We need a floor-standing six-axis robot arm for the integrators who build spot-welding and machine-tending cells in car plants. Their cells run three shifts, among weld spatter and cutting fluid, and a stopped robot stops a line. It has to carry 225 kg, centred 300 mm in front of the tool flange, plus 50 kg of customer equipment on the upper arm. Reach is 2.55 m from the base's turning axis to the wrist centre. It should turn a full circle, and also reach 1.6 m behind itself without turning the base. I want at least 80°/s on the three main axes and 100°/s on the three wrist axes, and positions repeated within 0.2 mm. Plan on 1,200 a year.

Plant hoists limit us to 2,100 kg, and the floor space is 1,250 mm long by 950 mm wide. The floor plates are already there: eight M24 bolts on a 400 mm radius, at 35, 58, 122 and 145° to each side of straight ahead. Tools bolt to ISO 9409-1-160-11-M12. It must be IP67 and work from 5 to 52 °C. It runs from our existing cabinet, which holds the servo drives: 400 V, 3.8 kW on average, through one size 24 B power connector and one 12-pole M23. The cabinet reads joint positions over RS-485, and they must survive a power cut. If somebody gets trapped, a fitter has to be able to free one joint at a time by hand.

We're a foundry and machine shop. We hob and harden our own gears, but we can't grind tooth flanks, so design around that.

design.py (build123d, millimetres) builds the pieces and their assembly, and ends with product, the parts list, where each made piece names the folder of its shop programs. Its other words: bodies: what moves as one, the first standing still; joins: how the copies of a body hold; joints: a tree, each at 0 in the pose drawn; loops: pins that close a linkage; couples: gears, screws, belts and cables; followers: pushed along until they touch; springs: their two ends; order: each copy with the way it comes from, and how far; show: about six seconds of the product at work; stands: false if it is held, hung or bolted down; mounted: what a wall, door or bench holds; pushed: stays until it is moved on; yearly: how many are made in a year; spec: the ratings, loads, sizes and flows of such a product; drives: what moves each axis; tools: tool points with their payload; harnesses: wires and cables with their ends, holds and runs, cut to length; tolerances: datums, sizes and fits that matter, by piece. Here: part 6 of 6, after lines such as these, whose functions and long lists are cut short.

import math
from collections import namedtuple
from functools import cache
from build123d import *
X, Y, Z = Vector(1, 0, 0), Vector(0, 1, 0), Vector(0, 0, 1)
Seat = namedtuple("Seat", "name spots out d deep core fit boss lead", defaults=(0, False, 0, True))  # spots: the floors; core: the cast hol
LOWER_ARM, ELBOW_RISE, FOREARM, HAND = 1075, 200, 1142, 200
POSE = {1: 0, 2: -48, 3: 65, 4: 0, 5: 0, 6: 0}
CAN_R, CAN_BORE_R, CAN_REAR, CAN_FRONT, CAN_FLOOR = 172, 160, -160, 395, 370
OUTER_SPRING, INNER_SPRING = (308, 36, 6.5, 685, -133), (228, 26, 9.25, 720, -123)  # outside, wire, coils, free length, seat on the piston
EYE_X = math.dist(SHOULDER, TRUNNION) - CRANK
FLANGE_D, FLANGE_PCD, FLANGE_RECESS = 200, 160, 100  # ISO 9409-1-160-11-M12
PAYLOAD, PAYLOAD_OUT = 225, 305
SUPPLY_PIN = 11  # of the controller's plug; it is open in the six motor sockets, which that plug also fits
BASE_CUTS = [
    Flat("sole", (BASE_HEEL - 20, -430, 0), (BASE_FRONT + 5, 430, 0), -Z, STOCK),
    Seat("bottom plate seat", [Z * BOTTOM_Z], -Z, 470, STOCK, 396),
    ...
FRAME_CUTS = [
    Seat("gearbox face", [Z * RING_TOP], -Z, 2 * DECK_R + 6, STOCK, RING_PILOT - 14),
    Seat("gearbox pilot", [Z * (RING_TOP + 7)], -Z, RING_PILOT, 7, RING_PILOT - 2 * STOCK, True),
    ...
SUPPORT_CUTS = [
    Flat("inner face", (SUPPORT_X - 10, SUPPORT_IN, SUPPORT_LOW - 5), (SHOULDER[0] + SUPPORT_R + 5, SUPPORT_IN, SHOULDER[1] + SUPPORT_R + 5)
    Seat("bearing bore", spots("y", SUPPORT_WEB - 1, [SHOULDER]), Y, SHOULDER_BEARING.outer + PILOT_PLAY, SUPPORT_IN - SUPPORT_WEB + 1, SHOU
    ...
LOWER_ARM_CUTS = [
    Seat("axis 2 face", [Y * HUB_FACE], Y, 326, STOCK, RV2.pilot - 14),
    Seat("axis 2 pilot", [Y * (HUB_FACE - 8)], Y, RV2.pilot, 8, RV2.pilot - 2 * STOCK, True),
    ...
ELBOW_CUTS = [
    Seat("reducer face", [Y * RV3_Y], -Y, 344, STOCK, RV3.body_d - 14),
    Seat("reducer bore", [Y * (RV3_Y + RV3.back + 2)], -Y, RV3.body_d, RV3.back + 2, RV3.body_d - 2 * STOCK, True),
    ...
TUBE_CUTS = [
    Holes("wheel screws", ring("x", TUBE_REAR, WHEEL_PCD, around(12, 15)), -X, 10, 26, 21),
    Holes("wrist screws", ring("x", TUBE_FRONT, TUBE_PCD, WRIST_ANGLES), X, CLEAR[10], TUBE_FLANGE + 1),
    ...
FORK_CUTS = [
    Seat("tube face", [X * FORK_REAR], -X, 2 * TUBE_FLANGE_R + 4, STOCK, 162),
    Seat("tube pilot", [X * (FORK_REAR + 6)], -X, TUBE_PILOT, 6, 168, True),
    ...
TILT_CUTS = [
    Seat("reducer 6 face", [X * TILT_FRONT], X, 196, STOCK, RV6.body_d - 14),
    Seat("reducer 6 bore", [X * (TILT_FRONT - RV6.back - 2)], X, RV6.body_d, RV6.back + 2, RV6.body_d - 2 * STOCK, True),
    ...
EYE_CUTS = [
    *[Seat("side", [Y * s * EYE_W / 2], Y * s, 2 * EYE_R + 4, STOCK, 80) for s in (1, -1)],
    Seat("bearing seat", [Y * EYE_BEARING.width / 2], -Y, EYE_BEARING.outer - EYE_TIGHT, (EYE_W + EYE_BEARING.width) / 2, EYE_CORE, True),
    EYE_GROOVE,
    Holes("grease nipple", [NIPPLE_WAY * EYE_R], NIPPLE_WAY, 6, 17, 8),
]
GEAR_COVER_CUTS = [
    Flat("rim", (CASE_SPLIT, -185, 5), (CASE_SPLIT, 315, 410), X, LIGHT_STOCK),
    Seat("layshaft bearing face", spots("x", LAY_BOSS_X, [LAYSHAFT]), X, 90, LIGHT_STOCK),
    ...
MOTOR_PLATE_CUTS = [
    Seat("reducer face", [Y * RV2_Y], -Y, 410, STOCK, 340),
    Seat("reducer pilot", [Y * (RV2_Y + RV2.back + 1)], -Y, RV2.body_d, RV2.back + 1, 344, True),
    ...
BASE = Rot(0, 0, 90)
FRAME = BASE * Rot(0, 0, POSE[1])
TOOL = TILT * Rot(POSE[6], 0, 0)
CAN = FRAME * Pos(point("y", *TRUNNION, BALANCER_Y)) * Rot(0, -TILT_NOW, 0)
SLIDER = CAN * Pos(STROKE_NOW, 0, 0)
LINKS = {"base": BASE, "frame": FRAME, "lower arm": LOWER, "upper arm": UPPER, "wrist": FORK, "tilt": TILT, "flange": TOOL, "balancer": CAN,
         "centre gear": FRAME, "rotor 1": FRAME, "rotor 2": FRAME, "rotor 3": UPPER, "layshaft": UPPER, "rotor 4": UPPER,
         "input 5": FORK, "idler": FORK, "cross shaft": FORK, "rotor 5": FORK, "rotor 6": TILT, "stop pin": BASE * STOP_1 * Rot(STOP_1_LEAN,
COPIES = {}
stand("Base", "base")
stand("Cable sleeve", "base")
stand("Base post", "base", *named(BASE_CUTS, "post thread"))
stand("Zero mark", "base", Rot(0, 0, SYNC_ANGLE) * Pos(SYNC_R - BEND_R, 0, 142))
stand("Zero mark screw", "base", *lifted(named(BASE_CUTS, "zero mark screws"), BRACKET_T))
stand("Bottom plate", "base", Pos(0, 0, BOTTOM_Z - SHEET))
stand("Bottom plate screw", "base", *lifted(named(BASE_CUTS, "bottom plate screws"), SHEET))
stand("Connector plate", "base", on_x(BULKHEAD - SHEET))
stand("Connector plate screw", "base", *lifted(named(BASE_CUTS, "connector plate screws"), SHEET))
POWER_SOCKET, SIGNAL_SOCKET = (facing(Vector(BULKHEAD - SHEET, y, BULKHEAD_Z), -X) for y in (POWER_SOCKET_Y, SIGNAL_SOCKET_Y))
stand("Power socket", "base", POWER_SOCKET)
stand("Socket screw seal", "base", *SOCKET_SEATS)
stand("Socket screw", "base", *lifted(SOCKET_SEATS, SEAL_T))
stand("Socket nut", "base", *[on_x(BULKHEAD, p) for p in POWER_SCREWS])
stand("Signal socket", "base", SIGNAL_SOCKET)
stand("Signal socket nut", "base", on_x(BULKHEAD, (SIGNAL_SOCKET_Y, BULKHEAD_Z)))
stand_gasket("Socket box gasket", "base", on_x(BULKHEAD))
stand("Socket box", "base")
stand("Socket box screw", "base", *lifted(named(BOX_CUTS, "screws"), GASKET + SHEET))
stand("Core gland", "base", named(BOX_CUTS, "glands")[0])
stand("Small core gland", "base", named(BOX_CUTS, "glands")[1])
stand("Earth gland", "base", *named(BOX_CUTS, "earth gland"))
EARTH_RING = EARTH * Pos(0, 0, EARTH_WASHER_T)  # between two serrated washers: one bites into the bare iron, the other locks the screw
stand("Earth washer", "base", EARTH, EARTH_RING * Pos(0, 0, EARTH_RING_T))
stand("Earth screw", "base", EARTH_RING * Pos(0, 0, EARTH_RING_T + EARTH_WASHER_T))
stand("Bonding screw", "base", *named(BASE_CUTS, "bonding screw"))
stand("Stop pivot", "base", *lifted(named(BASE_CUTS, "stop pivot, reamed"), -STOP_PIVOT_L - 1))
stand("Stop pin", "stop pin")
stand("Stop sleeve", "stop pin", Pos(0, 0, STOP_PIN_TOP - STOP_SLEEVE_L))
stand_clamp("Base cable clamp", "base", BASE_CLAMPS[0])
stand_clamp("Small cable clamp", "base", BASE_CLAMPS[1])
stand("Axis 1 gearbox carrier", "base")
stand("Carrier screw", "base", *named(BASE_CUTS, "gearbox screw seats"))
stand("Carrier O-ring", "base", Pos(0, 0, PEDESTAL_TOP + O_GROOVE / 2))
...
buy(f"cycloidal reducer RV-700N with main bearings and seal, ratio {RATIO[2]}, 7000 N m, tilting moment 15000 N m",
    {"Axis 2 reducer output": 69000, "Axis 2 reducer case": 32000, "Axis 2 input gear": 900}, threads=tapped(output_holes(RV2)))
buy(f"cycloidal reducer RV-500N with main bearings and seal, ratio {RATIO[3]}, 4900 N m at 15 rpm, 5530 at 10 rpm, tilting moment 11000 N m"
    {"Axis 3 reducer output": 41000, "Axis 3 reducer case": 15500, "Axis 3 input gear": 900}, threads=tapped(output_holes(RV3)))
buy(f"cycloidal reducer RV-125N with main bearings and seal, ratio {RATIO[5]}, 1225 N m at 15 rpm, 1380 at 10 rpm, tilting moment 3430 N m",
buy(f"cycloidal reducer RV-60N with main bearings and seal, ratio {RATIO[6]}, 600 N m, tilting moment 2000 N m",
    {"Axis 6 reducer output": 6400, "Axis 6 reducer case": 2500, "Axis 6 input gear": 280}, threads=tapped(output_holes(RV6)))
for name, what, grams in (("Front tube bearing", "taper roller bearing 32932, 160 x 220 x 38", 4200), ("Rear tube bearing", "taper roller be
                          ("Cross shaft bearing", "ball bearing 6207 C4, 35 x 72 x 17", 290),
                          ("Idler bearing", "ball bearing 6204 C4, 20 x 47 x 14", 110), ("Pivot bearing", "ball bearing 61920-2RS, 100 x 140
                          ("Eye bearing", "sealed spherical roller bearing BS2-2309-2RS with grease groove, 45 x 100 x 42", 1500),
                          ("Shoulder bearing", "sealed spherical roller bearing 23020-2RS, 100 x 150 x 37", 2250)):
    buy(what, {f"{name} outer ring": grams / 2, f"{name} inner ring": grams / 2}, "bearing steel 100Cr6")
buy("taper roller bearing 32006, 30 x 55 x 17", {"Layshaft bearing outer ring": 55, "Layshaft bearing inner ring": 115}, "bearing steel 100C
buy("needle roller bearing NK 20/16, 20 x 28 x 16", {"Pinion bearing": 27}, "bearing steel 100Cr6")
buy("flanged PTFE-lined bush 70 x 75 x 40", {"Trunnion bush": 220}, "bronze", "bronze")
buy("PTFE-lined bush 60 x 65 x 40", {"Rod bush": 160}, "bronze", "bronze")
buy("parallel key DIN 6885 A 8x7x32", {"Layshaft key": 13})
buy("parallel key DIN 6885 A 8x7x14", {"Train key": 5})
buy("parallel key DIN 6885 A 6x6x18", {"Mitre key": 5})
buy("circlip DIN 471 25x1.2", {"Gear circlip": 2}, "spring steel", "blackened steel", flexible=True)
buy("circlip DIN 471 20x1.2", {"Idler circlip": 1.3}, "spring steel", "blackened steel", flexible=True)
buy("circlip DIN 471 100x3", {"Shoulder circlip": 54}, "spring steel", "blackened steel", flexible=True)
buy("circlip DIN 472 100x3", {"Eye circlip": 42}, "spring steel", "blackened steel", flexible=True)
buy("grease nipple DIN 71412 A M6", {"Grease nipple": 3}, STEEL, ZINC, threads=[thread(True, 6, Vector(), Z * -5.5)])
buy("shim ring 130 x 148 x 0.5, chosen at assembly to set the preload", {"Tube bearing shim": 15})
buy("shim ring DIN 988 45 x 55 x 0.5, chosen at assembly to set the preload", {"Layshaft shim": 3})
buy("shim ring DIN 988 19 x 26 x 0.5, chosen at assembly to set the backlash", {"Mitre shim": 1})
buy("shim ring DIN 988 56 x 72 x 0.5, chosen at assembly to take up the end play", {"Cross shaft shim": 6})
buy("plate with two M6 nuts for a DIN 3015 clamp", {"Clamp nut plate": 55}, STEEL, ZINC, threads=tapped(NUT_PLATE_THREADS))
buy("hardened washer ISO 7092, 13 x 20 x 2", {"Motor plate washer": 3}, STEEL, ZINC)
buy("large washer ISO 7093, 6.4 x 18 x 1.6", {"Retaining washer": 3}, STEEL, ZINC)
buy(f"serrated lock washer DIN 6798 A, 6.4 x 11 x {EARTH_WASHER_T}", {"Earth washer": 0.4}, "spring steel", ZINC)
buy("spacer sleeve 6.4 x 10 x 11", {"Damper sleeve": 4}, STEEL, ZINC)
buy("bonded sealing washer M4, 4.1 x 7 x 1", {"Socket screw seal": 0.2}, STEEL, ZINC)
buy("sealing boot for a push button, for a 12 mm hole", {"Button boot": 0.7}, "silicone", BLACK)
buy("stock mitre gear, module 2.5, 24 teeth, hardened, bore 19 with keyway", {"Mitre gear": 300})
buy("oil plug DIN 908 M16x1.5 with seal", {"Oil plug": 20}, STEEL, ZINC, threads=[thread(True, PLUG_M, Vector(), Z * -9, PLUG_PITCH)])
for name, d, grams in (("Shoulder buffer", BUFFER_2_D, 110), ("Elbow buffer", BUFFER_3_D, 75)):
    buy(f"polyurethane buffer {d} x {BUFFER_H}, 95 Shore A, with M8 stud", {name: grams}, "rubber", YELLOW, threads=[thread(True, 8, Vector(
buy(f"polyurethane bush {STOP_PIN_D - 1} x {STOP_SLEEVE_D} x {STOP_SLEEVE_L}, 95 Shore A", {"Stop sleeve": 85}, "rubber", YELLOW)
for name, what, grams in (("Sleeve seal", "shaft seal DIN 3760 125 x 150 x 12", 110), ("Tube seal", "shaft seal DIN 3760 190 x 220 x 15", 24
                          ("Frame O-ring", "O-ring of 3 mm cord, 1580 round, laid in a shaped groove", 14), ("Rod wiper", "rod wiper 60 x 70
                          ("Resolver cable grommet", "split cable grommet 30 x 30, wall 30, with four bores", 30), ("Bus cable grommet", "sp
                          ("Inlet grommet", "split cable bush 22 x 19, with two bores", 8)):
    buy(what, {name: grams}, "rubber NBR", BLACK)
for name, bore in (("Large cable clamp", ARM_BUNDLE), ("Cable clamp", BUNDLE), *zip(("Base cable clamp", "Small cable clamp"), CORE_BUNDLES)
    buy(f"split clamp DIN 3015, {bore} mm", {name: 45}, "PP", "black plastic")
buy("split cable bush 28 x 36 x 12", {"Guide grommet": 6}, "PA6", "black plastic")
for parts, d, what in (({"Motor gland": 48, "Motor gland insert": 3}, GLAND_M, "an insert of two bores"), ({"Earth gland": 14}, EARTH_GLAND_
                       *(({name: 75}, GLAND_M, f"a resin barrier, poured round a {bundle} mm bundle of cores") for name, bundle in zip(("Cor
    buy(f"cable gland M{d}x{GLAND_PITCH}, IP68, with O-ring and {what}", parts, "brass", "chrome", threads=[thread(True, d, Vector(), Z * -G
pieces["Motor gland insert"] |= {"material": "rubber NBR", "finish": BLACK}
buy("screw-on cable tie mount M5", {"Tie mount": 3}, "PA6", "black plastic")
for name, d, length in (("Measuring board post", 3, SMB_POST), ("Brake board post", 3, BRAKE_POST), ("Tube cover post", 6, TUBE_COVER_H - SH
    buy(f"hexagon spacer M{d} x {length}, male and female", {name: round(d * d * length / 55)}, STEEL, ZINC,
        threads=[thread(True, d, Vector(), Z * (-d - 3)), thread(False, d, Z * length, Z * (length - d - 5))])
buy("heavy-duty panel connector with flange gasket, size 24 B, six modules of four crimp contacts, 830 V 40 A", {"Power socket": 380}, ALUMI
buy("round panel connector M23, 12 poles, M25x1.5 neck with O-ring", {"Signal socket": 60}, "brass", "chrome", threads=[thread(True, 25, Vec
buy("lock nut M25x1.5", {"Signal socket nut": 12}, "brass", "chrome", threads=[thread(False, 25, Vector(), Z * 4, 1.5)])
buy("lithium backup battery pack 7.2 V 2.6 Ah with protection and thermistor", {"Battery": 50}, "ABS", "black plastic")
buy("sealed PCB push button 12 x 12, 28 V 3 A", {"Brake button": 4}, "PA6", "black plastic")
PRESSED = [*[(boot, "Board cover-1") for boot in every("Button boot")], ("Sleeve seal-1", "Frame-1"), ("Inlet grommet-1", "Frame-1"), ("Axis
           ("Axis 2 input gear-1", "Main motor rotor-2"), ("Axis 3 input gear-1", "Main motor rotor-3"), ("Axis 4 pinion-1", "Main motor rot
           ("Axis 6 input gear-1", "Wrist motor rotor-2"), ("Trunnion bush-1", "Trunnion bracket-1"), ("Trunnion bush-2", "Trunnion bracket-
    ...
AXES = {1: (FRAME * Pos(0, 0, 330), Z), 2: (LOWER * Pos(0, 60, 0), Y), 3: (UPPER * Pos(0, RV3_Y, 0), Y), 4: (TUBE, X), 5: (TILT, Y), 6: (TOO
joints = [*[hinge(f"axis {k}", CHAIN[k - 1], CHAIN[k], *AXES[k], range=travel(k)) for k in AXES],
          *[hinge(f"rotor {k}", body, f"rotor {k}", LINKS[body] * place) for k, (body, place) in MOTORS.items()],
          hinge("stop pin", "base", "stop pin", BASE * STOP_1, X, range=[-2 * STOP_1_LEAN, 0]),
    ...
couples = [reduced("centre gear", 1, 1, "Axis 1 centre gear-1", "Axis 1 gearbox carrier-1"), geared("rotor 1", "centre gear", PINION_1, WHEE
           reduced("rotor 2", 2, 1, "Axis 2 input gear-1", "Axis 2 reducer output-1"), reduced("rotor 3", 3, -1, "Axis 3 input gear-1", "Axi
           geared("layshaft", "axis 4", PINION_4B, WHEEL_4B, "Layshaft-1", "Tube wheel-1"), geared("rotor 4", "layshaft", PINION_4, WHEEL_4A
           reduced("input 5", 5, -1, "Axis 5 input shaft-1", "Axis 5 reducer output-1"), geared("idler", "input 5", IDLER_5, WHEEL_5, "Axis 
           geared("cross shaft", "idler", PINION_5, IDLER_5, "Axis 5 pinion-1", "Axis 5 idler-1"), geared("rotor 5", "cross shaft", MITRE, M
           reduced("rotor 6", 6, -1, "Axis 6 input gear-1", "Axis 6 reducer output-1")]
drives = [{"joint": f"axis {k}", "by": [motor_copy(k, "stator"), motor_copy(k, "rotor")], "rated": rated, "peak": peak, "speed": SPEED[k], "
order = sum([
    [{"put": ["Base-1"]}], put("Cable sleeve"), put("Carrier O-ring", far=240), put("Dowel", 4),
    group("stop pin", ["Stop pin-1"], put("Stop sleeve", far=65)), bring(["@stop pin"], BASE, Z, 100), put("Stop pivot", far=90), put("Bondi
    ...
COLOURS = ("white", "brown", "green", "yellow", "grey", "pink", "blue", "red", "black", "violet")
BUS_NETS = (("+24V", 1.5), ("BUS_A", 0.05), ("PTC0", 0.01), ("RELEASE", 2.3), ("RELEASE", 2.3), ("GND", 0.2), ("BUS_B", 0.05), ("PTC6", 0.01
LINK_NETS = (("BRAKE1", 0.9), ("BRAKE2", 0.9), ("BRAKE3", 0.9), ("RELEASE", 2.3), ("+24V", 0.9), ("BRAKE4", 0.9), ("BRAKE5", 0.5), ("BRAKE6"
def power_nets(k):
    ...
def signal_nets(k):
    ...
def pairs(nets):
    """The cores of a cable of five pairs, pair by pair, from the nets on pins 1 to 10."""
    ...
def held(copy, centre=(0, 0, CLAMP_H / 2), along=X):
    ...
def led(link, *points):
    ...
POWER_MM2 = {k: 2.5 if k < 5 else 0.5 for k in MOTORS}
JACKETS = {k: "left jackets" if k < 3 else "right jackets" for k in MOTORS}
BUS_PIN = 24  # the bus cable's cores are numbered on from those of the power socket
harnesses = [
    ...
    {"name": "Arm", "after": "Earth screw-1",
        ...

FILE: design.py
     "cables": [*[{"kind": f"4x{POWER_MM2[k]} PTFE screened robot cable", "from": JACKETS[k], "to": f"m{k}",
                   "cores": [[net, str(4 * k - 4 + pin), str(pin), colour, amps] for pin, (net, colour, amps) in enumerate(power_nets(k), 1)]} for k in MOTORS],
                *[{"kind": "10x0.14 PTFE screened robot cable, twisted pairs", "from": f"j{k}", "to": f"r{k}", "cores": pairs(signal_nets(k))} for k in MOTORS],
                {"kind": "2x0.25 PTFE screened robot cable, twisted pair", "from": "signal", "to": "right jackets",
                 "cores": [[net, pin, str(BUS_PIN + int(pin)), *core] for net, pin, _, *core in pairs(BUS_NETS) if "BUS" in net]},
                {"kind": "10x0.5 PTFE screened robot cable, twisted pairs", "from": "right jackets", "to": "j7",
                 "cores": [[net, str(BUS_PIN + int(pin)), str(SUPPLY_PIN) if net == "+24V" else pin, colour + " 0.25 mm2" * ("BUS" in net), amps] for net, pin, _, colour, amps in pairs(BUS_NETS)]}]},
    {"name": "Earth lead", "after": "Earth screw-1",
     "ends": {"socket": {"on": "Power socket-1", "by": "screw", "at": at(BASE * POWER_SOCKET, 49, 0, -18), "out": way(BASE, X)},
              "earth": {"on": "Earth screw-1", "by": "ring M6", "at": at(BASE * EARTH_RING), "out": way(BASE, -X), "row": way(BASE, -Z)}},
     "holds": {"box": held("Earth gland-1", (0, 0, 8), Z)},
     "runs": [["socket", 80, "box", 66, "earth"]],
     "wires": [["PE", "socket.1", "earth.1", "2.5 mm2 green-yellow flex"]]},
    {"name": "Brake link", "after": "Board screw-12",
     "ends": {"j8": {"board": "Measuring board-1", "ref": "J8", "keyed": "numbered sleeves"}, "brakes": {"board": "Brake board-1", "ref": "J1"}},
     "runs": [["j8", 105, *led(FRAME, (-147, -352, 708), (-128, -375, 708)), "brakes"]],
     "wires": [[net, f"j8.{pin}", f"brakes.{pin}", f"AWG22 {colour} flex", amps] for pin, ((net, amps), colour) in enumerate(zip(LINK_NETS, COLOURS), 1)]},
    {"name": "Battery lead", "after": "Battery screw-2",
     "ends": {"j9": {"board": "Measuring board-1", "ref": "J9", "out": way(FRAME, Z)}, "cell": {"on": "Battery-1", "by": "lead", "at": at(place_of("Battery-1"), -30, 8, 12), "out": way(FRAME, -X), "row": way(FRAME, Z), "pitch": 3}},
     "runs": [["cell", 167, *led(FRAME, (-50, -343, 694), (-95, -341, 703)), "j9"]],
     "wires": [["BATTERY", "cell.1", "j9.1", "AWG22 red", 0.1], ["GND", "cell.2", "j9.2", "AWG22 black", 0.1]]}]


TRUE_POSITION = {"Frame": 0.12, "Lower arm": 0.15}  # two of the largest castings; 0.08 on the others


def close_bores(cuts, position):
    """Bearing seats, registers and dowel holes are held closer than the rest of a casting."""
    seats = [(p + cut.out * cut.deep / 2, cut.d) for cut in cuts if isinstance(cut, Seat) and cut.fit and not cut.boss for p in cut.spots]
    dowels = [(p - cut.out * min(cut.deep, cut.d) / 2, cut.d) for cut in cuts if "reamed" in cut.name for p in cut.spots]
    return {"general": "ISO 2768-mK", "features": [{"at": list(p), "d": d, "size": "H7" if d <= 100 else "H8", "position": position} for p, d in seats + dowels]}

product = {
    "name": "Six-axis industrial robot arm, 225 kg, 2.55 m",
    "yearly": 1200,
    "pieces": pieces,
    "bodies": {body: [f"{name}-{k}" for name, stood in COPIES.items() for k, (on, _) in enumerate(stood, 1) if on == body] for body in LINKS},
    "joins": [*[[a, b, "press"] for a, b in PRESSED], *[[button, "Brake board-1", "solder"] for button in every("Brake button")],
              ["Cable sleeve-1", "Base-1", "glue"]],  # retaining compound, which also keeps the oil in
    "joints": joints,
    "loops": [{"between": ["rod", "lower arm"], "at": at(SLIDER, EYE_X, 0, 0), "axis": way(CAN, Y)}],
    "couples": couples,
    "followers": [{"joint": "stop pin", "between": ["Stop sleeve-1", "Axis 1 gearbox case-1"], "pushed": True}],
    "springs": [{"copy": copy, "from": ["balancer", at(CAN, CAN_FLOOR, 0, 0)], "to": ["rod", at(SLIDER, spring[4], 0, 0)]} for copy, spring in (("Outer spring-1", OUTER_SPRING), ("Inner spring-1", INNER_SPRING))],
    "drives": drives,
    "tools": [{"on": "Tool flange-1", "at": at(TOOL, HAND + PAYLOAD_OUT, 0, 0), "payload_kg": PAYLOAD}],
    "harnesses": harnesses,
    "tolerances": {name: close_bores(cuts, TRUE_POSITION.get(name, 0.08)) for name, cuts in (("Elbow housing", ELBOW_CUTS), ("Gear cover", GEAR_COVER_CUTS), ("Arm tube", TUBE_CUTS), ("Wrist fork", FORK_CUTS), ("Rod eye", EYE_CUTS),
                                                             ("Shoulder bracket", SUPPORT_CUTS), ("Base", BASE_CUTS), ("Frame", FRAME_CUTS), ("Lower arm", LOWER_ARM_CUTS), ("Tilt housing", TILT_CUTS), ("Motor plate", MOTOR_PLATE_CUTS))},
    "order": order,
    "show": [{"move": {f"axis {k}": angle - POSE[k] for k, angle in zip(AXES, pose)}, "seconds": seconds} for pose, seconds in (
        ((45, 0, 0, 0, 45, 0), 1), ((70, 45, 5, 0, 40, 90), 1), ((20, 0, -35, 90, -45, 0), 1.2), ((-60, 35, -10, 180, -65, -150), 1.3), (POSE.values(), 1.5))],
    "stands": False,
    "mounted": ["Base-1"],
    # IP67: oil rooms, motors and their caps, board room, socket box and wrist plugs are sealed; the open cable ways drain, and hold no contact
    "spec": {"grams": 1750000, "volts": 400, "watts": 3800, "ip": 67, "celsius": [5, 52], "mates": [["Tool flange-1", f"PCD {FLANGE_PCD}"]]},
}
